A supplier of shooting-ground equipment wants a clay-target moulding machine that it can install at clubs. Clubs now truck in fragile targets and lose many on the way. With this machine one person melts the binder and filler mix on site, moulds practice targets one after another, and collects them from an outfeed belt, dome up and ready to stack. Each club differs, so the machine must arrive as a few units, stand on a plain concrete floor and connect to ordinary services.

The throwers at the clubs fix the target's shape. The operator is not a technician: filling, collecting and restarting after a stop must be simple and safe.

The maker is a small machine builder with sawing, welding, turning, milling, painting and assembly. Its regular suppliers do sheet work, castings, forgings, plastics, grinding, plating and heat treatment.

| Need | Target or limit |
|---|---|
| Yearly volume | 12 machines |
| Moulded target | 110 mm across, 24 mm high, 105 g |
| Output | at least 160 an hour |
| Waiting on the belt | at least 30 targets; belt load 15 kg |
| Running time per filling | at least 2 h |
| Collecting height | 750 to 900 mm |
| Filling height | at most 1.4 m above where the operator stands; any step holds 1,200 N |
| Floor space, without step | 3.4 x 0.85 m |
| Height | at most 2.0 m |
| Dry mass, with any step | at most 550 kg |
| Services | 400 V three-phase, 16 A; air 6 bar; water 3 bar |
| Guarding | ISO 13857 and ISO 13855 |
| Build cost | at most €35,000 |

---

**What 160 an hour asks**

One target every 22.5 s. Dosing, pressing and unloading take about 7 s, and I estimate 13 s of cooling in the shut die for a wall of at most 5.5 mm. That makes about 20 s, so one cavity is enough. A second would double the press force and the tooling cost for output that nobody asked for.

A target of 105 g is 51 cm³ of paste. Cooling it by 100 K at about 1 kJ/kgK releases 10.5 kJ, or 525 W over 20 s. Water at 2 l/min warms by about 4 K, so plain channels in die and core will do.

**Press an open slug, or fill a shut die**

A pump could fill a closed cavity. At its 25 bar relief pressure it would push the die apart with 9,503 mm² x 2.5 MPa = 23.8 kN. Instead, a slug goes into the open lower die and the upper tool spreads it. I plan about 13.5 bar over the cavity, which takes 12.8 kN.

Air at 6 bar would need a 165 mm bore for that. Oil at 160 bar needs 32 mm: 804 mm² x 16 MPa = 12.9 kN. A 5 cm³ pump at 1,430 rpm moves the ram at about 148 mm/s. A holding valve locks the ram when power goes.

The cavity lies below, because a liquid slug would run off a dome-shaped core. The target therefore comes out hollow side up and must be turned over later.

**Where tank, press and oil go**

A tank above the ram would save length, but the ram ends at 1,553 mm and the tower is 462 mm tall: over 2.0 m before its lid. The tank stands behind the press. An oil unit beside the 600 mm base would add its 456 mm lid and break the 0.85 m width, so it goes inside the base.

The press closes its own force through a 30 mm bed, two 30 x 60 mm columns and a crown, all S355. The crown is weakest at the ram bore, where 48 mm of width is left: 6.4 kN x 124 mm / 7,200 mm³ = 110 MPa. S355 of this thickness yields at 345 MPa, but the crown bends once per target, so fatigue at the bore's edge has to be worked out before release. The deck only carries weight, so it is 12 mm thick. A 30 mm deck doing the bed's job as well would add 78 kg, save a 16 kg bed, and bring the machine to about 557 kg.

**Keeping paste moving**

Two hours at the planned rate is about 360 targets, or 38 kg. The 340 mm vessel, filled 300 mm deep, holds about 26 litres, or 53 kg: some 500 targets.

I take the paste at 35 Pa·s, to be tested. At 23 cm³/s, a 24 mm bore loses about 1 bar per metre, so the suction pipe is kept to about 0.6 m and the tank stands above the pump. The 12 mm delivery bore loses about 10 bar over its 0.6 m, and nozzle and gate nearly 15 bar more. With the relief at 25 bar, 35 Pa·s is therefore about the thickest paste that the machine can dose at this rate.

A stirrer driven from above would block the filling opening. The shaft comes up from below through a stand-pipe that ends above the melt, and a bell carries the blades down outside it. So the stirrer needs no seal in the paste.

An 8 mm pin shuts the gate. Paste at 25 bar pushes on it with 126 N; a 32 mm air cylinder gives about 480 N.

**Getting the target out and turned over**

An arm with a gripper would cost roughly €12,000, a third of the budget. Gravity is cheaper. The core lifts the target, a tray slides 150 mm under it, and a ring strips it off with an 8 mm stroke. The ring seats on the core 2 mm before the air cylinder's end; otherwise the ram would force it home through the cylinder's spider.

The tray slopes at 25 degrees, steeper than friction of 0.35 can hold. A counterweighted cup catches the target and tips it dome up onto the belt.

**A belt that can wait**

Thirty targets in single file need 3.3 m; with the 0.93 m base that is 4.2 m. A 470 mm belt takes four abreast on a 1.95 m frame. A bar 16 mm above the belt stops them while the belt slides underneath. With 15 kg waiting and friction of 0.3 on both faces, the drag is about 95 N with the belt's own weight, or 3.0 N·m at the roller.

**Drives against their loads**

- Belt: 3.0 N·m needed, 13 N·m available.
- Stirrer: about 5 N·m estimated, still to be tested; 13 N·m from the same worm unit.
- Feed pump: 25 bar x 10 cm³ / 2π = 4 N·m plus paste drag; 24 N·m available.
- Tray: a few newtons to climb; a 25 mm cylinder pulls with about 245 N.
- Stripper: 900 N available; the target's grip on the core must be tested.

**Hands and the ram**

The target's exit is also a way in for an arm. A light curtain would need more room, so a clear flap closes the exit: targets push it out, hands push it shut. A safety switch stops the ram when it lifts. With 50 ms in all, the distance needed is 1,600 x 0.05 + 20 = 100 mm; there are about 110 mm to the die. Wire mesh, skirts, a roof, a hood and fixed panels behind the mesh close the rest. Beside the exit the tray's carriage rests about 12 mm behind the mesh. Slots of 8.5 mm would ask for 80 mm there, so the 2 mm wires lie 7.5 mm apart: slots of 5.5 mm ask for only 10 mm, and the tray stays in sight.

**Making twelve a year**

No casting or moulding tool pays back at twelve. Frames are sawn, welded tube; panels are laser-cut and, where needed, folded. That asks for straight cuts, one sheet thickness for most panels, and threads, rivet nuts or clinch nuts where their screws go. Die, core and stripper ring are turned from 42CrMo4 and hard-chromed. Paste-wetted parts are mostly stainless. Motors, gearboxes, pumps, cylinders, valves, bearings and switchgear are bought.

**Wires, hoses, assembly**

The band heaters sit on two phases. The fullest phase carries 6.5 + 4.7 + 1.1 + 0.3 + 0.3 = 12.9 A. Cables run under the deck through grommets to a control box and a power enclosure. Water and air hoses to the moving tool hang in free loops.

The base is welded first and takes the oil unit. Bed, die, columns and gate follow, then pump and discharge. The upper tool is built aside and lowered onto its pillars before crown and ram. Table, vessel and tower come next, then controls, panels and guard. The conveyor is a separate unit. For service the guard draws 15 mm forward and lifts off with no hose opened.

**Check against the brief**

- Target shape: met in the tool, 110 x 24 mm; the cavity has no allowance for shrinkage, so the cold target's size and its 105 g are to be tested, and the cavity recut if it comes out too small. No competition rule is claimed.
- Output: about 179 an hour planned; to be tested, because cooling time and the paste's thickness decide it.
- Belt: met, room for 38 targets; 15 kg leaves torque in hand.
- Filling interval: met, about 2.8 h.
- Collecting height: met, 818 mm.
- Filling height: met, 1,770 - 552 = 1,218 mm above the step. With 1,200 N over one post of the step, the rail under it takes 1,200 x 340 x 275 / 615 = 182 N·m, or about 98 MPa; S235 yields at 235 MPa, so it holds.
- Floor space: met, 3,005 x 755 mm without supply hoses and mains cable.
- Height: met, 1,805 mm over the lid's knob.
- Mass: met by estimate, 495 kg.
- Services: electrical load met, 12.9 A; air and water flow to be tested.
- ISO 13855: to be tested; the stopping time is assumed.
- ISO 13857: met. The mesh's 5.5 mm slots ask for 10 mm, and the nearest moving part, the tray's carriage, rests about 12 mm behind them. The filling grid's 30 mm square openings ask for 120 mm, and the stirrer's blades lie 145 mm below; only its smooth, slow cap turns nearer.
- Cost: not costed. One cavity, gravity discharge, stock tube and bought drives serve it, but only a priced parts list with hours can show whether €35,000 is kept; it is due before release.
- Restarting: planned as reset button, then start button, with no motor starting before; the reset lets air back in, which may move a tray that stopped midway, behind the guard. To be tried with an operator once the PLC is programmed.
- Delivery: met, three units (machine, belt and step) on their own feet without floor bolts; an uneven floor needs shims.

Other trade-offs: at friction above 0.3 a target needs its speed to open the flap. This has to be tried with warm targets; if they stick, the flap must become lighter. The hot suction pipe is estimated close to its allowed stress, and a crack would let hot paste run out. Before release its stress at full heat has to be worked out; if that is too high, a stretch of the pipe becomes metal hose of the same bore, because a longer pipe would cost the pump suction. The model still lacks this hose. Paste sets at every shut-down, so stirrer and pump wait 30 minutes after heating. The belt has no jack screws for tensioning. Whether the cup lays very slippery targets dome up must be tested.

design.py (build123d, millimetres) builds the pieces and their assembly, and ends with product, the parts list, where each made piece names the folder of its shop programs. Its other words: bodies: what moves as one, the first standing still; joins: how the copies of a body hold; joints: a tree, each at 0 in the pose drawn; stops: copies that meet at the end of a range; couples: gears, screws, belts and cables; springs: their two ends; cables: drawn only; order: each copy with the way it comes from, and how far; show: about six seconds of the product at work; beside: lies by the product; carries: the load of its use; yearly: how many are made in a year; spec: the ratings, loads, sizes and flows of such a product; drives: what moves each axis; tools: tool points with their payload; unit: two parts of one bought reducer or screw. Part 1 of 6:

FILE: design.py
"""Clay-target moulding machine: heated tank, feed pump, hydraulic press, discharge tray, tipping cup and outfeed belt."""

from collections import namedtuple
from functools import cache
from math import acos, asin, atan2, cos, degrees, hypot, prod, radians, sin, tan

from build123d import *


UP, DOWN, FRONT, BACK, LEFT, RIGHT = (0, 0, 1), (0, 0, -1), (0, -1, 0), (0, 1, 0), (-1, 0, 0), (1, 0, 0)
SIDES = (-1, 1)
ON_BASE = (Align.CENTER, Align.CENTER, Align.MIN)
PITCH = {3: 0.5, 4: 0.7, 5: 0.8, 6: 1, 8: 1.25, 10: 1.5}  # ISO metric coarse
CLEAR = {3: 3.4, 4: 4.5, 5: 5.5, 6: 6.6, 8: 9, 10: 11}  # clearance holes, ISO 273 medium
SINK = 2.24  # head of an ISO 10642 screw, in diameters
G_EIGHTH, G_EIGHTH_PITCH = 9.73, 0.907  # G1/8, ISO 228
G_QUARTER, G_QUARTER_PITCH = 13.16, 1.337  # G1/4, ISO 228
G_HALF, G_HALF_PITCH = 20.96, 1.814  # G1/2, ISO 228
G_ONE, G_ONE_PITCH = 33.25, 2.309  # G1, ISO 228
CLINCH = {4: (5.4, 7.9, 2), 6: (8.7, 11, 4)}  # self-clinching nuts: hole, body, height
RIVET_NUT = (9, 11, 12.5)  # M6 countersunk blind rivet nut: hole, head, length as set

Bore = namedtuple("Bore", "at along d depth pitch drilled blind sink ream", defaults=(0, 0, False, 0, False))


def plain(d, at, along, depth, **more):
    return Bore(at, along, d, depth, **more)


def reamed(d, at, along, depth, **more):
    return Bore(at, along, d, depth, ream=True, **more)


def sunk(d, at, along, depth):
    """Clearance hole for a countersunk screw."""
    return Bore(at, along, CLEAR[d], depth, sink=round(SINK * d, 1))


def riveted(at, along, depth):
    """Countersunk hole for a rivet nut."""
    return Bore(at, along, RIVET_NUT[0], depth, sink=RIVET_NUT[1])


def tapped(d, at, along, depth, blind=False, pitch=0, drilled=0):
    """A blind thread is drilled three pitches deeper than it is tapped."""
    pitch = pitch or PITCH[d]
    return Bore(at, along, d, depth, pitch, drilled or depth + 3 * pitch * blind, blind)


def polar(r, angle):
    return r * cos(radians(angle)), r * sin(radians(angle))


def corners(x, y):
    return [(i * x, j * y) for j in SIDES for i in SIDES]


# ---- Stock sections
TUBE, BASE_TUBE, GUARD_TUBE, FOOT, BEARER = 30, 40, 20, 60, 25
SQUARE_30 = {"type": "box", "w": TUBE, "h": TUBE, "wall": 2, "r": 3}
SQUARE_40 = {"type": "box", "w": BASE_TUBE, "h": BASE_TUBE, "wall": 3, "r": 4}
SQUARE_60 = {"type": "box", "w": FOOT, "h": FOOT, "wall": 3, "r": 4}
SQUARE_25 = {"type": "box", "w": BEARER, "h": BEARER, "wall": 2, "r": 3}
SQUARE_20 = {"type": "box", "w": GUARD_TUBE, "h": GUARD_TUBE, "wall": 1.5, "r": 2}
ANGLE, ANGLE_WALL = 30, 3
ANGLE_30 = {"type": "angle", "w": ANGLE, "h": ANGLE, "wall": ANGLE_WALL}
SHEET = 2  # panels, tower, control box, slider bed and guides
PLUG_H = 3  # plastic plugs under the legs
PILLAR_CHAMFER, SHAFT_CHAMFER, SLEEVE_CHAMFER = 1.5, 1, 0.4  # lead-ins

# ---- Target, dome up: rim, five steps, sunken centre with the gate's pip
TARGET_R, TARGET_H, TARGET_RIM, TARGET_BORE_R, TARGET_CENTRE, TARGET_STEP = 55, 24, 7, 51, 22, (5, 3)
TARGET_OUTSIDE = [(TARGET_R, 0), (TARGET_R - 0.3, TARGET_RIM), (52, 9),
                  *[(52 - k * TARGET_STEP[0] - r, 9 + k * TARGET_STEP[1] + z) for k in range(5) for r, z in ((2, 2), TARGET_STEP)]]
TARGET_DISH = [(22, TARGET_H), (20, TARGET_CENTRE)]
TARGET_INSIDE = [(TARGET_BORE_R, 0), (TARGET_BORE_R - 0.3, 5), (42, 10.5), (28, 18.5), (0, 18.5)]  # 51 cm3, 105 g
TARGETS_ON_BELT = [(8, 1617), (21, 1320), (13, 1090), (-93, 1039), (81, 994), (-167, 951), (-18, 942), (165, 883), (-188, 842), (-74, 845), (56, 852), (137, 775),
                   (-190, 730), (-78, 734), (33, 719), (192, 678), (-174, 620), (-35, 631), (94, 625), (192, 567), (-191, 510), (-81, 529), (32, 533), (129, 474),
                   (-125, 417), (-15, 431), (81, 374), (192, 366), (-185, 322), (-70, 307), (55, 265), (192, 254), (-137, 218), (-25, 188), (116, 172),
                   (-192, 121), (36, 94), (192, 90)]

# ---- Conveyor
FRAME_W, FRAME_L, FRAME_TOP = 575, 1950, 730
RAIL_X, RAIL_Z, INNER_W = (FRAME_W - TUBE) / 2, FRAME_TOP - TUBE / 2, FRAME_W - 2 * TUBE
MIDDLE_TIE_Y, LEG_Y, BRACE_Z, STUD_Y = 940, (305, 1590), 115, (250, 1700)
GUSSET_T, GUSSET_BOLTS, CRUSH_SLEEVE = 4, (10, 60), 12  # bolts, from the leg's middle
GUSSET = [(-15, 13), (75, 13), (75, -32), (17, -100), (-15, -100)]
CHEEK_T, CHEEK_L, CHEEK_H = 10, 190, 131  # the stop bar's edge meets the middle of a steep step of the dome, so a target can't wedge under it
CHEEK = [(0, 0), (CHEEK_L, 0), (CHEEK_L, 92), (120, CHEEK_H), (20, CHEEK_H), (0, 112)]
ROLLER_Z, IDLER_Y, DRIVE_Y, TAKE_UP, TAKE_UP_EYE = 786, 45, 1900, (20, 95), 17
ROLLER_D, ROLLER_L, FLANGE_D, NECK_L, FLANGE_L, SPIGOT_L, SHAFT_D = 60, 484, 88, 4, 20, 12, 20
ROLLER_TUBE = {"type": "tube", "d": ROLLER_D, "wall": 3}
ROLLER_CROWN = (0.5, 120)  # drop and length of the taper at each end, which keeps the belt in the middle
HUB_L, SPIGOT_R = NECK_L + FLANGE_L, (ROLLER_D - 2 * ROLLER_TUBE["wall"] - 0.2) / 2
HUB_X = ROLLER_L / 2 + HUB_L
BEARING_D, BEARING_W, BEARING_RING = 47, 14, 28.6  # 6204
AXLE_FLOAT = 1.5  # the left bearing is pressed on, the right one slides this far either way
AXLE_L = 2 * (HUB_X + AXLE_FLOAT)
AXLE_D, AXLE_SEAT_R, AXLE_SLIP_R, HUB_SEAT_R = 25, SHAFT_D / 2 + 0.006, SHAFT_D / 2 - 0.015, BEARING_D / 2 - 0.01  # seats k6, f6 and N7
SPACER_L = FRAME_W / 2 - CHEEK_T - AXLE_L / 2
BELT_W, BELT_T = 470, 2
SLIDER_TOP = ROLLER_Z + ROLLER_D / 2
BELT_TOP = SLIDER_TOP + BELT_T
SLIDER_W, SLIDER_Y = 504, (120, 1830)
NIP_GUARD, NIP_GUARD_Y = (545, ROLLER_D - SHEET - 5), (140, 1825)  # with the cheeks they shut in the rollers' nips
GUIDE_Y, GUIDE_L, GUIDE_H, GUIDE_SCREWS, GUIDE_SCREW_Z, BED_ANGLE_L = 1000, 1700, 30, (-660, -230, 230, 660), 15, 1360
GUIDE_LIP = (SLIDER_W - BELT_W) / 2 - 5  # the belt has 5 mm on each side
STOP_BAR_Y, STOP_SCREW_Y, STOP_SCREW_X = 36, 54, (FRAME_W - CHEEK_T) / 2
STUD_L, STUD_TOP = 200, SLIDER_TOP + 6

# ---- Shaft-mounted worm drive of belt and stirrer; z runs outward from the plate that carries it
FLANGE_BOLTS, FLANGE_EAR, FLANGE_RING = 71, 7, 22  # oval flange bearing KFL004
BUFFER_AT, BUFFER_D, BUFFER_L, BUFFER_THREAD, ARM_T, ARM_BOLTS = (-70, -38), 40, 25, 8, 4, corners(23, 23)
WORM_W, WORM_CENTRES, WORM_RATIO, WORM_BORE, WORM_HOLLOW, WORM_FLANGE = 56, 30, 80, 14, 63, 55
WORM_Z = BUFFER_L + ARM_T + WORM_W / 2
WORM_SHOULDER, WORM_END = WORM_Z - WORM_HOLLOW / 2, WORM_Z + WORM_HOLLOW / 2
KEY_W, KEY_L, KEY_DEPTH = 5, 40, 3  # DIN 6885 A
SMALL_MOTOR_D, SMALL_MOTOR_L = 110, 145
STUB_ROOT = ROLLER_L / 2 - SPIGOT_L - FRAME_W / 2

# ---- Base
BASE_W, BASE_D, BASE_Y, DECK_TOP, DECK_T, FLOOR_Z, FLOOR_T, SOLE_T = 600, 930, 2515, 920, 12, 150, 6, 5
BASE_FRONT = BASE_Y - BASE_D / 2
DECK_W, DECK_D = BASE_W - 2 * SHEET, BASE_D - 2 * SHEET
POST_X, POST_Y = (DECK_W - BASE_TUBE) / 2, (DECK_D - BASE_TUBE) / 2
FLOOR_TOP, DECK_UNDER = FLOOR_Z + FLOOR_T, DECK_TOP - DECK_T
BEAM_Z = DECK_UNDER - BASE_TUBE / 2
MIDDLE_BEAM_Y = 2480
PANEL_Z, END_PANEL_TOP, SIDE_PANEL_TOP = 152, 878, 918
END_SCREW_Z, LUG_SCREW_Z, SIDE_SCREW_Y, SIDE_SCREW_Z = (515, 850), 170, (-400, 0, 400), 200
END_SCREWS = [(s * POST_X, z) for z in END_SCREW_Z for s in SIDES] + [(0, LUG_SCREW_Z)]
SIDE_SCREWS = [(y, BEAM_Z) for y in SIDE_SCREW_Y] + [(s * POST_Y, SIDE_SCREW_Z) for s in SIDES]
LUG_W, LUG_H, LUG_T = 40, 30, 6
PAD_BAR, PAD_L, PAD_X = {"type": "rect", "w": 55, "h": 40, "r": 4}, 140, 157
PAD_Y = BASE_FRONT + SHEET - PAD_BAR["w"] / 2
PAD_PLATE, PAD_PLATE_AT = (70, 85, 6), (225, 2100)
BELT_GLAND = (-235, 300)
MAINS_GLAND, HOSE_WAY, VENTS = (200, 800), (-170, 800), [(x, z) for x in (-110, 110) for z in range(460, 720, 25)]  # back panel

# ---- Bought enclosure for the 400 V gear, behind the right side panel; x runs along it, y up and z from its back to its lid
POWER_BOX, POWER_BOX_BACK, POWER_BOX_Y, POWER_BOX_LIP, POWER_PLATE = (380, 380, 208), 80, 2284, 20, (334, 355, 15)
POWER_BOX_SCREWS, POWER_LID_SCREWS = [(195 + x, POWER_BOX_Y + y) for x, y in corners(45, 150)], corners(179, 179)
POWER_WAYS, POWER_RAIL_Z, POWER_RAIL_L = [(y, 165) for y in (145, 90)], (85, -70), 320

# ---- Hydraulic power pack
TANK_Y, TANK_W, TANK_L, TANK_H, TANK_T, TANK_LIP, TANK_LID_T = 2710, 400, 400, 240, 3, 28, 8
TANK_TOP = FLOOR_TOP + TANK_H + TANK_LID_T
TANK_SCREWS = [(s * (TANK_W / 2 + 15), y) for y in (-170, 0, 170) for s in SIDES]
TANK_BOLTS = corners(150, TANK_L / 2 + TANK_T + LUG_H / 2)
PACK_AT, PACK_BOLTS, PACK_MOTOR_D, PACK_MOTOR_L = (70, 50), [polar(90, 45 + 90 * k) for k in range(4)], 195, 315
STACK_AT, STACK_BOLTS, VALVE_BOLTS = (-120, -70), [(0, -42), (0, 42)], corners(16, 20)  # size 6 valves, ISO 4401
STACK_H = (50, 40, 45)  # subplate, holding valve, directional valve
FILLER_AT, LEVEL_AT = (120, -140), (-130, 130)

# ---- Press
PRESS_Y, STROKE, DIE_D, DIE_H = 2175, 150, 130, 52
PARTING = DECK_UNDER + DIE_H
REGISTER = (61.5, 62.5, 4)  # the cone that centres the upper tool on the die: two radii and height
TOOL_Z = PARTING + STROKE
VENT_ANGLES, VENT, VENT_RELIEF_R = range(0, 360, 60), (5, 0.1), 61  # air vents in the parting face, each with a notch through the cone
VENT_STEPS = [(TARGET_BORE_R, VENT[1]), (VENT_RELIEF_R, REGISTER[2] + 0.5)]  # from what radius outward, and how deep
BED_W, BED_Y, BED_T, BED_SCREWS = 380, (-75, 105), 30, [(s * 165, y) for y in (-55, 80) for s in SIDES]
BED_UNDER = DECK_UNDER - BED_T
COLUMN_BAR, COLUMN_X, COLUMN_SCREWS = {"type": "rect", "w": 30, "h": 60, "r": 4}, 150, (-16, 16)
DOWEL = (8, 20)  # one in each end of a column
CROWN, CROWN_Z, CROWN_FRONT_HOLES = (330, 80, 30), 1257, (-58, 0, 58)
CROWN_TOP, COLUMN_L = CROWN_Z + CROWN[2], CROWN_Z - DECK_UNDER
PILLAR_BAR, PILLARS, PILLAR_L, PILLAR_SEAT = {"type": "round", "d": 16}, [(-45, 78), (45, 78)], 358, 26
RAM_D, RAM_L, RAM_BORE, RAM_ROD, RAM_SPIGOT, RAM_FLANGE, RAM_BOLTS, RAM_PORTS, RAM_BOSS = 42, 266, 32, 20, 32, (70, 70, 14), corners(26, 26), (27, 247), 30
HOSE_END_L, OIL_HOSE_D, OIL_HOSE_X = 75, 16, -252
DIE_SPIGOT, DIE_SCREWS, INSERT_D = 40, [polar(54, 45 + 90 * k) for k in range(4)], 28
WATER_R, WATER_W, WATER_DEPTH, O_RINGS, O_CORD, O_GROOVE = 34, 10, 19, (48, 84), 2, (2.7, 1.5)  # cooling ring under the cavity
CAVITY_FLOOR, INSERT_L, GATE_D, GATE_MOUTH, SOCKET_D, SOCKET_L = DIE_H - TARGET_H, 15, 5, 9, 16, 8
SOCKET_Z, SEAT_SLOPE = SOCKET_L - INSERT_L, tan(radians(31))  # only the nozzle's tip touches the cold insert; the pin seats on the cone under the gate
SEAT_TOP = SOCKET_Z + (GATE_MOUTH - GATE_D) / 2 * SEAT_SLOPE
INSULATOR_T, BLOCK, BLOCK_SCREWS, FEED_Z, HEATER_AT = 8, (45, 90, 45), corners(14, 35), -22, (-24, -14)  # gate block
BLOCK_TOP = BED_UNDER - INSULATOR_T
LIMITER_AT, LIMITER_SCREWS = (24, -22), (-12, 12)  # on the block's left face
GLAND_SPACER_H, WEEP, GATE_BOLTS, GATE_BODY, PACKING = 45, (20, 14), corners(16.25, 16.25), 64, (14, 8)  # ISO 21287 cylinder
GATE_TRAVEL, GATE_STROKE = 20, 17  # the pin meets its seat 3 mm before the cylinder's end, so nothing has to be set
GATE_FACE = BLOCK_TOP - BLOCK[2] - GLAND_SPACER_H
PIN_D, PIN_THREAD, PIN_SCREWED, PIN_TIP, GATE_ROD_THREAD = 8, 17, 10, TARGET_H - TARGET_CENTRE - SEAT_TOP, 12
GATE_ROD_TOP = 7 + GATE_STROKE
PIN_Z = GATE_FACE + GATE_ROD_TOP - PIN_SCREWED
PIN_L = PARTING - TARGET_CENTRE - PIN_Z
NOZZLE_THREAD, NOZZLE_D, NOZZLE_BORE, NOZZLE_COLLAR, NOZZLE_FLATS, NOZZLE_TIP = (20, 1.5, 12), 18, 13, 28, 24, 3
NOZZLE_HEATER, NOZZLE_HEATER_Z, NOZZLE_WAY, LEAD_GROOVE = (24, 38), 10, 29, 6
NOZZLE_L = DECK_UNDER + CAVITY_FLOOR - INSERT_L + SOCKET_L - 1 - BLOCK_TOP
RING_H, CORE_H, POCKET_D, POCKET_Z, CHANNEL_Z, CORE_PORT_X = 14, 60, 72, 40, 22, 50
WELL_D, WELL_Z, WELL_PLUG_L, WELL_HEAD, WELL_RING, WELL_GROOVE_Z = 44, -8.5, 11, (POCKET_D - 0.4, 3), 40, 4  # cooling well in the core, and its plug
POCKET_FLOOR, BAFFLE = POCKET_Z - WELL_HEAD[1], (WELL_D - 0.5, POCKET_Z - WELL_PLUG_L - WELL_Z - 5)  # the baffle sends the water over the well's floor
EJECTOR_D, EJECTOR_H, EJECT, EJECTOR_SCREWS = 70, 34, 8, [polar(30, a) for a in (120, 300)]
EJECTOR_SPARE = 2  # the ring seats on the core this far before the cylinder's upper end, so the ram can't strain the spider
SPIDER_Z, SPIDER_T, SLEEVE_R, SLEEVE_ANGLES = POCKET_Z + EJECTOR_H + 4 + EJECT, 6, 58, (30, 150, 270)
SLEEVES, SLEEVE_TUBE = [polar(SLEEVE_R, a) for a in SLEEVE_ANGLES], {"type": "tube", "d": 10, "wall": 2}
SPRING_D, SPRING_WIRE, SPRING_COILS, SPRING_FREE, SPRING_L = 13.2, 1.2, 6, 32, SPIDER_Z - CORE_H
PLATEN_Z, PLATEN_T, PLATEN_R, PLATEN_EAR, PLATEN_BUSH = 100, 20, 52, 17, (16, 22, 20, 28, 3)  # bush: bore, outside, length, flange and its thickness
TOOL_SPACERS, TOOL_SPACER_D, PILOT = [polar(45, a + 60) for a in SLEEVE_ANGLES], 18, (12, 3)  # a pilot at each end locates the core on the platen
BUTTON_D, BUTTON_H, BUTTON_FLANGE, BUTTON_FLATS = 28, 20, (36, 6), 24  # the rod's floating joint
RETAINER_D, RETAINER_H, ROD_FLOAT, RETAINER_SCREWS = 64, 12, (0.5, 0.1), [polar(25, a) for a in SLEEVE_ANGLES]  # play across and along the rod
SENSOR_POST_AT, SENSOR_BAR, SENSOR_POST_L, SENSOR_SCREWS = (-49, 2291), {"type": "rect", "w": 25, "h": 12}, 320, [(-7, 0), (7, 0)]
SENSOR_L, SENSOR_Y, SENSOR_LEAD = 30, 2272, 4  # 2 mm from the platen; each switches 4 mm before its end of the stroke
SENSOR_Z = [TOOL_Z + PLATEN_Z + PLATEN_T - SENSOR_LEAD, PARTING + PLATEN_Z + SENSOR_LEAD]

# ---- Discharge; in the slide's frame x is across, y up the slope and z square to it
SLOPE, LIP, TRAY_STROKE = 25, (0, 1955, 937), 150
SLIDE = Location(LIP, (SLOPE, 0, 0))
THIN, TRAY_L, TRAY_FLOOR, TRAY_WALL, TRAY_FLARE, JIG_HOLE, CHUTE_L, CHUTE_GAP = 1.5, 165, 88, 30, 50, (43, 10), 150, 1
RUNNER_BAR, RUNNER_Y, RUNNER_SCREWS = {"type": "rect", "w": 12, "h": 10}, (74, 154), (82, 98)  # it stays behind the chute bracket
CARRIAGE_BAR, CARRIAGE_X, CARRIAGE_Y, CARRIAGE_BUSH = {"type": "rect", "w": 30, "h": 25}, (-90, 122), 90, (12, 16, 25, 20, 2)
STEADY_BUSH = (12, 16, 12, 20, 2)  # the long bush beside the cylinder guides, the short one only carries, so the carriage can't cock
ROD_BAR, ROD_X, ROD_Y, ROD_Z = {"type": "round", "d": 12}, 74, (70, 286), -THIN - RUNNER_BAR["h"] - CARRIAGE_BAR["h"] / 2
AIR_X, AIR_NOSE, AIR_L, BRACKET_T, BRACKET_W = 108, 22, 214, 4, 168  # ISO 6432 cylinder
FRONT_BRACKET_SCREWS, ROD_BRACKET_SCREWS, AIR_BRACKET_SCREWS = [(-45, 2075), (45, 2075)], [(-90, 2308), (-73, 2308)], [(80, 2308), (112, 2308)]
HORN_X, HORN_TOP, CRADLE_GAP = 67, 35, 1  # the chute bracket closes the portal under and beside the chute, and its two horns stop the flap
CUP_AT, CUP_SHAFT, CUP_SHAFT_X, CUP_ARM_T = (-68, -17), {"type": "round", "d": 8}, (-136, 95), 3
CUP = SLIDE * Pos(0, *CUP_AT)
CUP_ARM = [(-81, -30), (ROD_Y[0], -42), (ROD_Y[0], -14), (24, -4), (-81, -4)]
CUP_BEARING, CUP_BEARING_RING, CUP_BEARING_FLANGE, CUP_SHIM = (16, 5), 10.6, (18, 1.1), 0.9  # F688
CUP_BEARING_X = BRACKET_W / 2 + CUP_ARM_T + CUP_BEARING_FLANGE[1] - CUP_BEARING[1]
CHUTE_BAR, CHUTE_BAR_Y = {"type": "rect", "w": 15, "h": 10}, 12
CUP_HUB_BAR, CUP_HUB_L, CUP_SET = {"type": "round", "d": 14}, 43, 30
CUP_R, CUP_OFFSET, CUP_FLOOR_Z, FENCE_H, FENCE_ANGLE = 59, 7, CUP_HUB_BAR["d"] / 2, TARGET_H, 180
FENCE_R, NOTCH, NOTCH_PITCH, TONGUES = CUP_R - 0.5 - THIN, (3, 7), 14, 6  # the fence is rolled at its ends and folded at each notch, for a tongue needs a straight bend
FENCE_NOTCHES = [NOTCH_PITCH * (k - TONGUES / 2) for k in range(TONGUES + 1)]
FENCE_LIP = (7, 45)  # length and angle of the tongues, which lean in over the target's rim so that it can't ride over
ARRIVING = 8
CUP_T, TAB, TAB_Y = 2, (55, 37, 3), -5
CUP_STOP = (25, CUP_FLOOR_Z - CUP_SHAFT["d"] / 2)
TIP = round(degrees(atan2(CUP_STOP[1], CUP_STOP[0]) + acos((TAB_Y + CUP_SHAFT["d"] / 2) / hypot(*CUP_STOP))), 1)
STEM_X, STEM_L, STEM_TOP, STEM_LEAN, BALL_D = -105, 54, 16, 8, 22  # the lean sets the balance: empty the cup swings back, loaded it tips

# ---- Table, feed drive and tower
TABLE_W, TABLE_D, TABLE_Y, TABLE_Z, TABLE_T = 480, 680, 2580, 1302, 6
TABLE_TOP, TABLE_FOOT, TABLE_FOOT_BOLT = TABLE_Z + TABLE_T, (30, 80, 6), 28
TABLE_POSTS = [(x, TABLE_Y + y) for x, y in corners((TABLE_W - TUBE) / 2, (TABLE_D - TUBE) / 2)]
FEED_Y, FEED_MOTOR_D, FEED_MOTOR_L, FEED_FLANGE, FEED_BOLTS, FEED_RATIO = 2375, 145, 238, (160, 10), [polar(65, 45 + 90 * k) for k in range(4)], 10  # IEC 71 B5
FEED_MOTOR_LUGS = [(y, z) for y in (-45, 45) for z in (68, 109)]
REDUCER_D, REDUCER_L, FEED_SHAFT, FEED_KEY = 90, 108, 19, 6
COUPLING, COUPLING_DISC, TENON, COUPLING_Z = (45, 22), 20, (10, 8), 1125  # Oldham coupling: it takes 2 mm of offset and 1 degree
COUPLING_TOP = COUPLING_Z + 2 * COUPLING[1] + COUPLING_DISC + 2
COUPLING_GUARD, COUPLING_GUARD_PLAY = {"type": "tube", "d": 80, "wall": 3}, 3
PUMP_D, PUMP_H, PUMP_NECK, PUMP_SCREWS, PUMP_INLET_Y, PUMP_INLET_Z, PIPE_SOCKET, PUMP_JACKET = 110, 200, 20, corners(30, 30), 62, 45, 12, 15
SUCTION, DELIVERY, SUCTION_Y, PIPE_JACKET = (28, 2, 56), (16, 2, 32), 2820, 7  # diameter, wall, bend radius; the long legs give as the pipe grows hot
LOOP_W, LOOP_Z = 96, 680  # expansion loop of the delivery pipe
UNION_L, OUTLET_L, OUTLET_D, UNION_NUT_L, UNION_SOCKET, UNION_STUD, UNION_WAY, OUTLET_WAY = 38, 62, 36, 18, 22, 14, 44, 52  # cutting-ring unions, ISO 8434-1
VALVE_BODY, VALVE_L, SUCTION_NUT = 56, 80, 41  # shut-off and drain valve under the vessel
TOWER_W, TOWER_D, TOWER_H, TOWER_Y, TOWER_LIP = 450, 410, 458, 2695, 25
ROOF_T, GRID_OPENING, GRID_PITCH = 4, 30, 36  # filling grid, 120 or more above the stirrer's blades (ISO 13857)
TOWER_FOOT, TOWER_SCREW_X, COVER_SCREWS = (400, 25, 6), 185, corners(191, 95)
SEAM_SCREW, SEAM_STRAP = (0, COVER_SCREWS[-1][1]), (TOWER_D - 2 * TOWER_LIP, 60)
COVER_Z = (TOWER_H / 4, 3 * TOWER_H / 4)
PROBE_AT = (127, 1489)
PROBE_ANGLE, PROBE_BOSS, PROBE_DEPTH, PROBE_HEAD = 315, (18, 20), 44, 24  # the thermowell reaches into the melt between the two tiers of blades
SOCKET_AT, SOCKET_SCREWS = (233, 2800), (-24, 24)
VESSEL_D, VESSEL_H, VESSEL_FLOOR_T, VESSEL_LEG_L, VESSEL_LEGS = 340, 416, 5, 32, [polar(140, a) for a in (30, 150, 270)]
VESSEL_Z, VESSEL_LEG_BAR = TABLE_TOP + VESSEL_LEG_L, {"type": "round", "d": 20}
HEATER_Z, HEATER_H, HEATER_T, LAGGING = (1365, 1530), 80, 4, (396, 370)
PADDLE, PADDLE_Z, PADDLE_T, PADDLE_BAND, STIRRER_TOP = (310, 115), (1357, 1506), 6, 35, 1712
# The shaft rises in a stand-pipe that ends above the melt (300 deep at most), and a bell on its top carries the blades down: it needs no seal
GLAND_TUBE, GLAND_L, GLAND_Z, GLAND_BUSH = {"type": "tube", "d": 35, "wall": 5}, 345, VESSEL_Z - 5, (SHAFT_D + 0.2, 28, 20)
BELL_TUBE, CAP_H, CAP_Z = {"type": "tube", "d": 48.3, "wall": 2}, 14, 1696
LID, LID_T, KNOB_H = (TOWER_W - 10, TOWER_D - 10), 10, 25

# ---- Control box and air supply
BOX, BOX_AT, BOX_LIP = (175, 320, 320), (167.5, 2700), 20
POST_TUBE, POST_L = {"type": "tube", "d": 20, "wall": 5}, 24
BOX_Z, BOX_FACE, BOX_BACK = DECK_TOP + POST_L, BOX_AT[0] + BOX[0] / 2, BOX_AT[0] - BOX[0] / 2
BOX_MID = BOX_Z + BOX[2] / 2
BOX_SCREWS, BOX_WAYS, PANEL_SCREWS = corners(50, 130), [(10, -60), (10, 60)], corners(149, 130)
SOCKET_WAY, BOX_WAY_D, BOX_VENTS = (77, 120), 40, range(70, 142, 9)
BACKPLATE, BACKPLATE_SCREWS, STANDOFF_L, DIN_Z, DIN_L, DIN_END = (270, 290), corners(120, 132), 12, (70, -60), 260, 8
BACKPLATE_X, STANDOFF_D = BOX_BACK + STANDOFF_L, 7.1
STOP_AT, LAMPS, CONTROLLERS = (-95, 108), [(y, 130) for y in (-20, 35, 90)], [(y, 55) for y in (-60, 15, 90)]
BUTTONS, ISOLATOR_AT = [(-60, -5), (15, -5), (-60, -50), (15, -50)], (40, -105)
PANEL_DEVICES = [STOP_AT, *LAMPS, *BUTTONS, ISOLATOR_AT]  # 22 mm devices, IEC 60947-5
# width, height, depth, rail (the last two are the power box's), places along it
GEAR = {"Power supply": (70, 90, 58, 0, [-82]), "PLC": (145, 90, 78, 0, [30]),
        "Safety relay": (22.5, 99, 114, 1, [-105]), "Flap relay": (12.5, 99, 114, 1, [-87]), "Coil driver": (12.4, 87, 76, 1, [-74]), "Terminals": (182, 70, 60, 1, [25]),
        "Breaker": (108, 85, 70, 2, [-92]), "Heater contactor": (36, 85, 65, 2, [-17]), "Power terminals": (140, 50, 45, 2, [74]),
        "Contactor": (45, 110, 80, 3, [46 * k - 124 for k in range(4)]), "Heater relay": (22.5, 100, 110, 3, [27 * k + 52 for k in range(4)])}
AIR_VALVES, AIR_VALVE_SCREWS = [(-130, y) for y in (2560, 2650, 2740)], [(-8, -9), (8, -9)]
REGULATOR_AT, DUMP_AT, REGULATOR_SCREWS, AIR_Z = (-160, 2952), (-40, 2952), (-32, 32), 90  # outside the guard
DECK_WAYS = [(-225, 2180, 50), (-195, 2400, 50), (195, 2400, 40), (-70, 2810, 40)]  # hoses and cables: x, y, diameter
DECK_BOX_WAYS = [(BOX_AT[0] + x, BOX_AT[1] + y, BOX_WAY_D) for x, y in BOX_WAYS]
LEAD_WAY_D, HOSE_WAY_D, GROMMET_WALL = 9, 50, 2  # every way is lined with a grommet
TABLE_WAYS = [(-95, 2462, LEAD_WAY_D), (30, 2472, LEAD_WAY_D)]

# ---- Guard
GUARD_W, GUARD_D, GUARD_FRONT, GUARD_TOP, PORTAL_W, PORTAL_Z = 580, 424, 1996, 1357, 216, (893, 1091)
GUARD_X, GUARD_Y, GUARD_Z = (GUARD_W - GUARD_TUBE) / 2, GUARD_FRONT + GUARD_TUBE / 2, DECK_TOP + POST_L
GUARD_POST_Y, GUARD_SWITCH_Y, GUARD_SWITCH_SCREWS = (2026, 2200, 2400), 2300, (-24, 24)
UPRIGHT_D, UPRIGHT_PITCH, WIRE_D, WIRE_PITCH, WIRE_Z, WIRE_ROWS, WIRE_R, WIRE_END_X = 3, 58.5, 2, 7.5, 968, 50, 25, 100  # slots under 6 mm, for the tray's carriage rests close behind them (ISO 13857)
MESH_X, MESH_Y = GUARD_W / 2 - GUARD_TUBE - UPRIGHT_D / 2, GUARD_FRONT + GUARD_TUBE + UPRIGHT_D / 2
WIRE_X, WIRE_Y = MESH_X - (UPRIGHT_D + WIRE_D) / 2, MESH_Y + (UPRIGHT_D + WIRE_D) / 2
WIRE_LEG, LOW_ROWS, SIDE_UPRIGHT_Y, MESH_BAR = 390, 17, 2052, {"type": "rect", "w": UPRIGHT_D, "h": 10}
LONG_WIRE_L, SHORT_WIRE_L = GUARD_TOP - GUARD_Z - 8, GUARD_TOP - PORTAL_Z[1] + 12

# ---- Clear flap in the portal: the target pushes it open, a hand pushes it shut, and a safety switch watches it
FLAP_Z, FLAP_W, FLAP_T, FLAP_EYE_R, FLAP_EYE = 1063, PORTAL_W - 2 * GUARD_TUBE - 2, 2, 2.25, 270  # the pin's height; the eye's inside radius and angle
FLAP_WING, FLAP_TONGUE = (61, 76), (41, 102)  # half width and length from the pin: the tongue follows the tray's trough at 4 mm
FLAP_PIN, FLAP_PIN_L, FLAP_PIN_THREAD = {"type": "round", "d": 4}, PORTAL_W + 14, 10
FLAG_W, FLAG_T, FLAG_TOP, FLAG_KNEE, FLAG_LEG, FLAG_SCREWS = 14, 1, 40, 79, 25, (46, 57)  # the steel strip that the switch senses; lengths from the pin
FLAP_SWITCH_AT, FLAP_SWITCH_D, FLAP_SWITCH_L, FLAP_SWITCH_NOSE = (-ROD_X, 8), 12, 50, 5.5  # in the left horn, 2 mm from the flag
HORN_EDGE = (SLIDE * Pos(0, ROD_Y[0] - BRACKET_T, HORN_TOP)).position - (0, GUARD_Y, FLAP_Z)
LINTEL_EDGE = Vector(0, SQUARE_20["r"] - GUARD_TUBE / 2, PORTAL_Z[1] - GUARD_TUBE + SQUARE_20["r"] - FLAP_Z)
FLAP_LEAN, FLAP_UP = (round(degrees(atan2(-edge.Y, -edge.Z) - asin(offset / edge.length)), 1)  # from the plumb line: on the horns, and lifted against the lintel
                      for edge, offset in ((HORN_EDGE, FLAP_EYE_R), (LINTEL_EDGE, FLAP_EYE_R + FLAP_T + SQUARE_20["r"])))
FLAP, FLAP_SWING = Location((0, GUARD_Y, FLAP_Z), (-FLAP_LEAN, 0, 0)), round(FLAP_UP - FLAP_LEAN, 1)

# ---- Skirts that close the slot under the sills: steel at the sides, clear in front, where their feet also close the pockets beside the portal
SKIRT_H, SKIRT_T, SKIRT_GAP, SKIRT_FOOT = 25, 4, 4, 65  # the gap is to the sills (ISO 13857)
SKIRT_X, SKIRT_Y = GUARD_W / 2 - GUARD_TUBE - SKIRT_GAP, GUARD_FRONT + GUARD_TUBE + SKIRT_GAP
FRONT_SKIRT_X, SKIRT_SCREWS, GUARD_LEAD_Z = (BRACKET_W / 2 + CUP_ARM_T + 2, SKIRT_X - SKIRT_T - 2), [(105, 2072), (170, 2072)], 14
SKIRT_SPOTS = [(s * x, y) for s in SIDES for x, y in SKIRT_SCREWS]

# ---- Fixed panels that close the bay under the table from the ends of the mesh backward
BAY_X, BAY_FRONT, BAY_BACK, BAY_Z = 265, 2412, TABLE_Y + TABLE_D / 2, DECK_TOP + 8
BAY_FOOT_X, BAY_TOP_X, BAY_SCREW_Z, BAY_WAY_D = 281, 234, (980, 1230), 20
BAY_SIDES = {-1: (BAY_BACK - BAY_FRONT, (-220, 0, 220)), 1: (BOX_AT[1] - BOX[1] / 2 - 2 - BAY_FRONT, (-35, 35))}  # length and screws, left and right
BAY_SPOTS = [(s, BAY_FRONT + length / 2 + y) for s, (length, screws) in BAY_SIDES.items() for y in screws]
BAY_SCREWS, BAY_WAYS = [(x, z) for x, _ in TABLE_POSTS[2:] for z in BAY_SCREW_Z], [(x, DECK_TOP + AIR_Z) for x in (-100, 30)]

# ---- Top of the guard: a roof lies on the wires' ends inside the frame, and a clear hood on the table laps over it and closes round ram and hose
GUARD_ROOF_W, GUARD_ROOF_T, GUARD_ROOF_Z, GUARD_ROOF_CORNER = GUARD_W - 2 * GUARD_TUBE - 0.2, 3, GUARD_TOP - 4, 5  # its corners clear the frame's welds
GUARD_ROOF_Y, RAM_WAY_D, OIL_HOSE_WAY_D = (GUARD_FRONT + GUARD_TUBE - PRESS_Y, -15), RAM_D + 2 * SKIRT_GAP, OIL_HOSE_D + 2 * SKIRT_GAP  # y from the ram's axis
HOOD_X, HOOD_T, HOOD_LAP, HOOD_WALL_Y, HOOD_FOOT_Y = WIRE_X - WIRE_D / 2 - SKIRT_GAP, SKIRT_T, 10, 60, 85
HOOD_WING_X, HOOD_WING_Y, HOOD_WING_R, HOOD_CORNER_R = 170, BAY_FRONT - 2 - PRESS_Y, 20, 3  # the wings close the slots between table and mesh
HOOD_SCREWS, HOOD_HOLE_D = [(s * 190, y) for s in SIDES for y in (110, 215)], 8  # wide holes, for the plastic grows when warm

# ---- Stool
STOOL = Location((337, 2535, 0), (0, 0, 3))
STOOL_L, STOOL_W, STOOL_STEP, STOOL_LOW, STOOL_HIGH, TREAD_T, LOW_TREAD_X, TREAD_SCREW_Y = 660, 490, 385, 258, 530, 22, 310, (95, 395)
STOOL_CROSSES = [(TUBE / 2, STOOL_HIGH), (STOOL_STEP - TUBE / 2, STOOL_HIGH), (LOW_TREAD_X + TUBE, STOOL_LOW), (STOOL_L - TUBE / 2, STOOL_LOW), (TUBE / 2, STOOL_LOW)]

# ---- Drilled holes, in each piece's own coordinates
SLEEVED = ((1, CLEAR[8]), (-1, CRUSH_SLEEVE + 0.2))  # a crush sleeve goes in through one wall and bears on the other
RAIL_HOLES = [plain(d, (0, s * TUBE / 2, y), (0, -s, 0), SQUARE_30["wall"]) for s, d in SLEEVED for y in STUD_Y] + [
    plain(d, (s * TUBE / 2, 0, y + b), (-s, 0, 0), SQUARE_30["wall"]) for s, d in SLEEVED for y in LEG_Y for b in GUSSET_BOLTS]
BEARER_HOLES = [plain(d, (0, s * BEARER / 2, FRAME_W / 2 + side * RAIL_X), (0, -s, 0), SQUARE_25["wall"]) for s, d in SLEEVED for side in SIDES]
FRONT_CHEEK_HOLES = [tapped(5, (STOP_SCREW_Y, CHEEK_H, CHEEK_T / 2), FRONT, 12, True)]
REAR_SHAFT = (DRIVE_Y - FRAME_L, ROLLER_Z - FRAME_TOP)
REAR_CHEEK_HOLES = [tapped(8, (REAR_SHAFT[0], REAR_SHAFT[1] + s * FLANGE_BOLTS / 2, CHEEK_T), DOWN, CHEEK_T) for s in SIDES] + [
    tapped(BUFFER_THREAD, (REAR_SHAFT[0] + BUFFER_AT[0], REAR_SHAFT[1] + BUFFER_AT[1], CHEEK_T), DOWN, CHEEK_T)]
BED_ANGLE_HOLES = [plain(CLEAR[4], (0, ANGLE_WALL + SHEET + GUIDE_SCREW_Z, BED_ANGLE_L / 2 + y), RIGHT, ANGLE_WALL) for y in GUIDE_SCREWS]
STOP_BAR_HOLES = [plain(CLEAR[5], (STOP_SCREW_Y - STOP_BAR_Y, 0, FRAME_W / 2 + s * STOP_SCREW_X), BACK, ANGLE_WALL) for s in SIDES]
AXLE_HOLES = [tapped(10, (0, 0, 0), UP, 20, True), tapped(10, (0, 0, AXLE_L), DOWN, 20, True)]
SHAFT_END_HOLE = tapped(5, (0, 0, WORM_END - 1), DOWN, 13, True)
UPRIGHT_HOLES = [riveted((0, -BASE_TUBE / 2, z - FLOOR_TOP), BACK, 3) for z in END_SCREW_Z] + [riveted((s * BASE_TUBE / 2, 0, SIDE_SCREW_Z - FLOOR_TOP), (-s, 0, 0), 3) for s in SIDES]
SIDE_BEAM_L = DECK_D - 2 * BASE_TUBE
SIDE_BEAM_HOLES = [riveted((BASE_TUBE / 2, 0, SIDE_BEAM_L / 2 + y), LEFT, 3) for y in SIDE_SCREW_Y]
LUG_HOLES = [tapped(6, (0, LUG_SCREW_Z - FLOOR_TOP - LUG_H / 2, LUG_T), DOWN, LUG_T)]
PAD_HOLES = [plain(CLEAR[6], (GUARD_POST_Y[0] - PAD_Y, PAD_BAR["h"] / 2, GUARD_X - PAD_X), FRONT, PAD_BAR["h"])]
FLOOR_HOLES = [tapped(6, (x, y - BASE_Y, FLOOR_T), DOWN, FLOOR_T) for x, y in [*[(x, TANK_Y + y) for x, y in TANK_BOLTS], *POWER_BOX_SCREWS]]
DECK_TAPS = {
    3: [(x + i, y + j) for x, y in AIR_VALVES for i, j in AIR_VALVE_SCREWS],
    4: [(-GUARD_X, GUARD_SWITCH_Y + y) for y in GUARD_SWITCH_SCREWS],
    5: [(x + i, y) for x, y in (REGULATOR_AT, DUMP_AT) for i in REGULATOR_SCREWS],
    6: FRONT_BRACKET_SCREWS + ROD_BRACKET_SCREWS + AIR_BRACKET_SCREWS + [(s * GUARD_X, y) for y in GUARD_POST_Y[1:] for s in SIDES] + [(BOX_AT[0] + x, BOX_AT[1] + y) for x, y in BOX_SCREWS] + [
        (s * BAY_FOOT_X, y) for s, y in BAY_SPOTS] + SKIRT_SPOTS,
    8: [(x, y + s * TABLE_FOOT_BOLT) for x, y in TABLE_POSTS for s in SIDES]}
DECK_HOLES = [tapped(d, (x, y - BASE_Y, DECK_T), DOWN, DECK_T) for d, spots in DECK_TAPS.items() for x, y in spots] + [
    sunk(10, (x, PRESS_Y + y - BASE_Y, DECK_T), DOWN, DECK_T) for x, y in BED_SCREWS] + [plain(CLEAR[8], (x, FEED_Y + y - BASE_Y, DECK_T), DOWN, DECK_T) for x, y in PUMP_SCREWS] + [
    plain(CLEAR[6], (SENSOR_POST_AT[0] + x, SENSOR_POST_AT[1] + y - BASE_Y, DECK_T), DOWN, DECK_T) for x, y in SENSOR_SCREWS]
TANK_LID_HOLES = [tapped(8, (o[0] + x, o[1] + y, TANK_LID_T), DOWN, TANK_LID_T) for o, spots in ((PACK_AT, PACK_BOLTS), (STACK_AT, STACK_BOLTS)) for x, y in spots] + [
    tapped(20, (*spot, TANK_LID_T), DOWN, TANK_LID_T, pitch=1.5) for spot in (FILLER_AT, LEVEL_AT)]

COLUMNS, COLUMN_BOLTS = [(s * COLUMN_X, 0) for s in SIDES], [(s * COLUMN_X, y) for s in SIDES for y in COLUMN_SCREWS]
BED_HOLES = [*(tapped(10, (x, y, -BED_T), UP, BED_T) for x, y in BED_SCREWS), *(plain(CLEAR[10], (x, y, -BED_T), UP, BED_T) for x, y in COLUMN_BOLTS),
             *(plain(CLEAR[8], (x, y, -BED_T), UP, BED_T) for x, y in DIE_SCREWS), *(plain(CLEAR[8], (x, y, -BED_T), UP, BED_T) for x, y in PILLARS),
             *(tapped(6, (x, y, -BED_T), UP, 14, True) for x, y in BLOCK_SCREWS),
             *(tapped(G_EIGHTH, (s * WATER_R, 0, -BED_T), UP, 10, pitch=G_EIGHTH_PITCH, drilled=BED_T) for s in SIDES)]
BED_DOWEL_HOLES = [reamed(DOWEL[0], (x, y, 0), DOWN, BED_T, sink=DOWEL[0] + 1) for x, y in COLUMNS]
PILLAR_SEATS = [reamed(PILLAR_BAR["d"], (x, y, 0), DOWN, PILLAR_SEAT, sink=PILLAR_BAR["d"] + 1) for x, y in PILLARS]
BED_EDGE_HOLES = [tapped(6, (x, BED_Y[1], -BED_T / 2), FRONT, BED_Y[1] - y - PILLAR_BAR["d"] / 2 + 1) for x, y in PILLARS]
COLUMN_HOLES = [hole for z, way in ((0, UP), (COLUMN_L, DOWN)) for hole in (
    *(tapped(10, (0, y, z), way, 23, True) for y in COLUMN_SCREWS), reamed(DOWEL[0], (0, 0, z), way, DOWEL[1] / 2 + 1, blind=True, sink=DOWEL[0] + 1))]
CROWN_HOLES = [*(sunk(10, (x, y, CROWN[2]), DOWN, CROWN[2]) for x, y in COLUMN_BOLTS), *(tapped(8, (x, y, CROWN[2]), DOWN, 18, True) for x, y in RAM_BOLTS),
               *(reamed(DOWEL[0], (x, y, CROWN[2]), DOWN, CROWN[2]) for x, y in COLUMNS)]
CROWN_FACE_HOLES = [tapped(6, (x, -CROWN[1] / 2, CROWN[2] / 2), BACK, 10, True) for x in CROWN_FRONT_HOLES]
DIE_HOLES = [tapped(8, (x, y, 0), UP, 17, True) for x, y in DIE_SCREWS]
CORE_HOLES = [*(tapped(10, (s * DIE_D / 2, 0, CHANNEL_Z), (-s, 0, 0), 12, pitch=1, drilled=(DIE_D - WELL_D) / 2 + 2) for s in SIDES),
              *(tapped(G_EIGHTH, (s * CORE_PORT_X, 0, CORE_H), DOWN, 9, True, G_EIGHTH_PITCH, CORE_H - CHANNEL_Z - 2) for s in SIDES),
              *(reamed(SLEEVE_TUBE["d"] + 0.2, (x, y, CORE_H), DOWN, CORE_H - RING_H) for x, y in SLEEVES),
              *(tapped(8, (x, y, CORE_H), DOWN, 17, True) for x, y in TOOL_SPACERS), *(tapped(5, (x, y, POCKET_FLOOR), DOWN, 9.5, True) for x, y in EJECTOR_SCREWS)]
CORE_SEATS, PLATEN_SEATS = ([plain(PILOT[0], (x, y, z), way, PILOT[1] + 0.5, sink=PILOT[0] + 0.6) for x, y in TOOL_SPACERS] for z, way in ((CORE_H, DOWN), (0, UP)))
WELL_PLUG_HOLE = tapped(4, (0, 0, WELL_PLUG_L), DOWN, 5, True)  # to pull it out by
WELL_HEAD_HOLES = [plain(CLEAR[5], (x, y, WELL_PLUG_L), DOWN, WELL_HEAD[1]) for x, y in EJECTOR_SCREWS]  # they keep the baffle across the flow
RING_HOLES = [tapped(5, (x, y, RING_H), DOWN, 8.5, True) for x, y in SLEEVES]  # blind, so that no paste gets in
SPIDER_HOLES = [sunk(6, (0, 0, SPIDER_T), DOWN, SPIDER_T), *(plain(CLEAR[5], (x, y, SPIDER_T), DOWN, SPIDER_T) for x, y in SLEEVES)]
PLATEN_HOLES = [*(tapped(6, (x, y, PLATEN_T), DOWN, PLATEN_T) for x, y in RETAINER_SCREWS), *(plain(CLEAR[8], (x, y, PLATEN_T), DOWN, PLATEN_T) for x, y in TOOL_SPACERS),
                *(reamed(PLATEN_BUSH[1], (x, y, PLATEN_T), DOWN, PLATEN_T, sink=PLATEN_BUSH[1] + 1) for x, y in PILLARS)]
BUTTON_HOLE = tapped(16, (0, 0, BUTTON_H), DOWN, BUTTON_H, pitch=1.5)
RETAINER_HOLES = [plain(CLEAR[6], (x, y, RETAINER_H), DOWN, RETAINER_H) for x, y in RETAINER_SCREWS]
SENSOR_POST_HOLES = [*(tapped(12, (0, -SENSOR_BAR["h"] / 2, z - DECK_TOP), BACK, SENSOR_BAR["h"], pitch=1) for z in SENSOR_Z), *(tapped(6, (x, y, 0), UP, 10, True) for x, y in SENSOR_SCREWS)]
BLOCK_BAR, GLAND_SPACER_BAR = {"type": "rect", "w": BLOCK[0], "h": BLOCK[2]}, {"type": "rect", "w": BLOCK[0], "h": BLOCK[0]}
BLOCK_HOLES = [tapped(NOZZLE_THREAD[0], (0, 0, 0), DOWN, NOZZLE_THREAD[2] + 1, True, NOZZLE_THREAD[1], 28), plain(DELIVERY[0] + 0.5, (0, BLOCK[1] / 2, FEED_Z), FRONT, PIPE_SOCKET, blind=True),
               plain(DELIVERY[0] - 2 * DELIVERY[1], (0, BLOCK[1] / 2, FEED_Z), FRONT, BLOCK[1] / 2), reamed(8.1, (-BLOCK[0] / 2, *HEATER_AT), RIGHT, BLOCK[0]),
               *(plain(CLEAR[6], (x, y, 0), DOWN, BLOCK[2]) for x, y in BLOCK_SCREWS), tapped(4, (0, -BLOCK[1] / 2, HEATER_AT[1]), BACK, BLOCK[1] / 2 + HEATER_AT[0] - 3),
               *(tapped(3, (-BLOCK[0] / 2, LIMITER_AT[0], LIMITER_AT[1] + z), RIGHT, 6.5, True) for z in LIMITER_SCREWS)]
BLOCK_FOOT_HOLES = [reamed(PIN_D + 0.1, (0, 0, -BLOCK[2]), UP, 20), *(tapped(5, (x, y, -BLOCK[2]), UP, 13, True) for x, y in GATE_BOLTS)]
PACKING_SEAT = reamed(PACKING[0], (0, 0, -BLOCK[2]), UP, PACKING[1], sink=PACKING[0] + 2)
PIN_HOLES = [plain(3, (-PIN_D / 2, 0, PIN_THREAD + 7), RIGHT, PIN_D)]  # for a tommy bar
INSULATOR_HOLES = [plain(CLEAR[6], (x, y, INSULATOR_T), DOWN, INSULATOR_T) for x, y in BLOCK_SCREWS]
PUMP_INSULATOR_HOLES = [plain(d, (x, y, INSULATOR_T), DOWN, INSULATOR_T) for d, places in ((UNION_WAY, [(0, 0)]), (CLEAR[8], PUMP_SCREWS)) for x, y in places]
LID_HOLES = [plain(CLEAR[6], (0, 0, LID_T), DOWN, LID_T)]
GLAND_SPACER_HOLES = [plain(17, (0, 0, 0), UP, GLAND_SPACER_H - 10, blind=True), plain(PIN_D + 0.5, (0, 0, 0), UP, GLAND_SPACER_H),
                      *(plain(CLEAR[5], (x, y, 0), UP, GLAND_SPACER_H) for x, y in GATE_BOLTS),
                      plain(WEEP[0], (-BLOCK[0] / 2, 0, WEEP[1]), RIGHT, BLOCK[0])]  # a leak shows and runs out here
RUNNER_HOLES = [tapped(5, (0, RUNNER_BAR["h"] / 2, RUNNER_Y[1] - y), FRONT, RUNNER_BAR["h"]) for y in RUNNER_SCREWS]
CARRIAGE_HOLES = [*(reamed(CARRIAGE_BUSH[1], (CARRIAGE_BAR["w"] / 2, 0, s * ROD_X - CARRIAGE_X[0]), LEFT, CARRIAGE_BAR["w"], sink=CARRIAGE_BUSH[1] + 1) for s in SIDES),
                  tapped(10, (CARRIAGE_BAR["w"] / 2, 0, AIR_X - CARRIAGE_X[0]), LEFT, CARRIAGE_BAR["w"], pitch=1.25),
                  *(plain(CLEAR[5], (y - CARRIAGE_Y, CARRIAGE_BAR["h"] / 2, -CARRIAGE_X[0]), FRONT, CARRIAGE_BAR["h"]) for y in RUNNER_SCREWS)]
ROD_HOLES = [tapped(6, (0, 0, 0), UP, 14, True), tapped(6, (0, 0, ROD_Y[1] - ROD_Y[0]), DOWN, 14, True)]
CUP_ARM_HOLES = [reamed(CUP_BEARING[0] - 0.01, (*CUP_AT, CUP_ARM_T), DOWN, CUP_ARM_T)]  # seat M7
CUP_HUB_HOLES = [reamed(CUP_SHAFT["d"] + 0.1, (0, 0, 0), UP, CUP_HUB_L), tapped(4, (0, -CUP_HUB_BAR["d"] / 2, CUP_SET), BACK, 4)]
STEM_HOLES = [reamed(CUP_SHAFT["d"] + 0.1, (-CUP_HUB_BAR["d"] / 2, 0, STEM_L - STEM_TOP), RIGHT, CUP_HUB_BAR["d"]),
              tapped(5, (0, 0, STEM_L), DOWN, STEM_TOP - 3), tapped(6, (0, 0, 0), UP, 12, True)]
TOWER_SCREWS = [(x, TOWER_Y + y) for x, y in corners(TOWER_SCREW_X, TOWER_D / 2 - SHEET - TOWER_FOOT[1] / 2)]
TABLE_TAPS = {
    4: [(SOCKET_AT[0], SOCKET_AT[1] + y) for y in SOCKET_SCREWS] + [(s * BAY_TOP_X, y) for s, y in BAY_SPOTS],
    6: TOWER_SCREWS + [(x, PRESS_Y + y) for x, y in HOOD_SCREWS],
    BUFFER_THREAD: [(BUFFER_AT[0], TOWER_Y - BUFFER_AT[1])]}
TABLE_POST_HOLES = [riveted((0, TUBE / 2, z - DECK_TOP - TABLE_FOOT[2]), FRONT, SQUARE_30["wall"]) for z in BAY_SCREW_Z]
STIRRER_BOLTS = [(0, TOWER_Y + s * FLANGE_BOLTS / 2) for s in SIDES]
TABLE_HOLES = [tapped(d, (x, y - TABLE_Y, TABLE_T), DOWN, TABLE_T) for d, spots in TABLE_TAPS.items() for x, y in spots]
TOWER_WALL_HOLES = [plain(CLINCH[4][0], (s * (TOWER_W / 2 - SHEET), TOWER_D / 2 - COVER_SCREWS[-1][0], z + k * COVER_SCREWS[-1][1]), (-s, 0, 0), SHEET) for s in SIDES for z in COVER_Z for k in SIDES]
VESSEL_LEG_HOLES = [tapped(8, (0, 0, 0), UP, 16, True)]
BOX_SHELL_HOLES = [*(plain(CLINCH[4][0], (BOX[0] / 2, y, z), LEFT, SHEET) for y, z in PANEL_SCREWS), *(plain(STANDOFF_D, (-BOX[0] / 2, y, z), RIGHT, SHEET) for y, z in BACKPLATE_SCREWS)]
DIN_SPOTS, POWER_RAIL_SPOTS = ([(s * (length / 2 - DIN_END), z) for z in rows for s in SIDES] for length, rows in ((DIN_L, DIN_Z), (POWER_RAIL_L, POWER_RAIL_Z)))
POWER_BOX_TAPS = [*(tapped(4, (x, y, POWER_PLATE[2]), DOWN, 3) for x, y in POWER_RAIL_SPOTS), *(tapped(6, (x, y, POWER_BOX[2]), DOWN, 10) for x, y in POWER_LID_SCREWS)]
GUARD_SILL_HOLES = [[plain(d, (0, s * side * GUARD_TUBE / 2, y - GUARD_FRONT), (0, -s * side, 0), SQUARE_20["wall"]) for s, d in ((1, 11), (-1, CLEAR[6])) for y in GUARD_POST_Y]
                    for side in (1, -1)]  # left and right: the heads lie inside the tube
PORTAL_HOLES = [plain(CLEAR[6], (0, s * GUARD_TUBE / 2, PORTAL_Z[1] - PORTAL_Z[0] - 12), (0, -s, 0), SQUARE_20["wall"]) for s in SIDES] + [
    plain(CLEAR[FLAP_PIN["d"]], (s * GUARD_TUBE / 2, 0, PORTAL_Z[1] - FLAP_Z), (-s, 0, 0), SQUARE_20["wall"]) for s in SIDES]
STOOL_CROSS_HOLES = [plain(d, (0, s * TUBE / 2, y - TUBE), (0, -s, 0), SQUARE_30["wall"]) for s, d in ((1, 11), (-1, 5.5)) for y in TREAD_SCREW_Y]
HIGH_TREAD_HOLES = [plain(3.4, (x, y, 0), UP, 16, blind=True) for x, _ in STOOL_CROSSES[:2] for y in TREAD_SCREW_Y]
LOW_TREAD_HOLES = [plain(3.4, (x - LOW_TREAD_X, y, 0), UP, 16, blind=True) for x, _ in STOOL_CROSSES[2:4] for y in TREAD_SCREW_Y]

# ---- Half sections of the turned pieces: (radius, z), from the top outward and round
HUB_OUTSIDE = [(FLANGE_D / 2 - 1, HUB_L), (FLANGE_D / 2, HUB_L - 1), (FLANGE_D / 2, NECK_L + 1), (FLANGE_D / 2 - 1, NECK_L), (ROLLER_D / 2, NECK_L), (ROLLER_D / 2, 0),
               (SPIGOT_R, 0), (SPIGOT_R, 1 - SPIGOT_L), (SPIGOT_R - 1, -SPIGOT_L)]
IDLER_HUB = [*HUB_OUTSIDE, (20, -SPIGOT_L), (20, HUB_L - BEARING_W), (HUB_SEAT_R, HUB_L - BEARING_W), (HUB_SEAT_R, HUB_L - 0.5), (BEARING_D / 2 + 0.5, HUB_L)]
DRIVE_HUB = [*HUB_OUTSIDE, (SHAFT_D / 2 + 0.05, -SPIGOT_L), (SHAFT_D / 2 + 0.05, HUB_L - 0.5), (SHAFT_D / 2 + 0.55, HUB_L)]
JOURNAL_R, KEYED_R = SHAFT_D / 2 - 0.005, WORM_BORE / 2 - 0.01
KEYED_END = [(0, WORM_END - 1), (KEYED_R - 0.5, WORM_END - 1), (KEYED_R, WORM_END - 1.5), (KEYED_R, WORM_SHOULDER), (JOURNAL_R - 0.5, WORM_SHOULDER), (JOURNAL_R, WORM_SHOULDER - 0.5)]
DRIVE_STUB = [*KEYED_END, (JOURNAL_R, STUB_ROOT + 1), (JOURNAL_R - 1, STUB_ROOT), (0, STUB_ROOT)]
TAIL_STUB = [(0, FLANGE_RING + 2), (JOURNAL_R - 1, FLANGE_RING + 2), (JOURNAL_R, FLANGE_RING + 1), *DRIVE_STUB[-3:]]
STIRRER_SHAFT = [*KEYED_END, (JOURNAL_R, TABLE_Z - STIRRER_TOP + 1), (JOURNAL_R - 1, TABLE_Z - STIRRER_TOP), (0, TABLE_Z - STIRRER_TOP)]
AXLE_ENDS = [[(r - 0.5, 0), (r, 0.5), (r, seat), (AXLE_D / 2, seat)] for r, seat in ((AXLE_SEAT_R, BEARING_W + AXLE_FLOAT), (AXLE_SLIP_R, BEARING_W + 2 * AXLE_FLOAT))]
IDLER_AXLE = [(0, AXLE_L), *[(r, AXLE_L - z) for r, z in AXLE_ENDS[1]], *reversed(AXLE_ENDS[0]), (0, 0)]
ROLLER_END = [(ROLLER_D / 2 - ROLLER_TUBE["wall"], 0), (ROLLER_D / 2 - ROLLER_CROWN[0], 0), (ROLLER_D / 2, ROLLER_CROWN[1])]
ROLLER = [*[(r, ROLLER_L - z) for r, z in ROLLER_END], *reversed(ROLLER_END)]
AXLE_SPACER = [(7.5, SPACER_L), (8, SPACER_L - 0.5), (8, 2), (12, 2), (12, 0), (5.25, 0), (5.25, SPACER_L)]
REGISTER_FOOT = DIE_H - REGISTER[2]
CAVITY_DIE = [(REGISTER[0] - 0.02, DIE_H), (REGISTER[1] - 0.02, REGISTER_FOOT), (REGISTER[1] - 0.02, REGISTER_FOOT - 0.5), (DIE_D / 2 - 0.5, REGISTER_FOOT - 0.5), (DIE_D / 2, REGISTER_FOOT - 1),
              (DIE_D / 2, 1), (DIE_D / 2 - 1, 0), (DIE_SPIGOT / 2 - 0.01, 0), (DIE_SPIGOT / 2 - 0.01, -4.5), (DIE_SPIGOT / 2 - 0.5, -5),
              (INSERT_D / 2, -5), (INSERT_D / 2, CAVITY_FLOOR), *[(r, DIE_H - z) for r, z in reversed(TARGET_OUTSIDE)]]
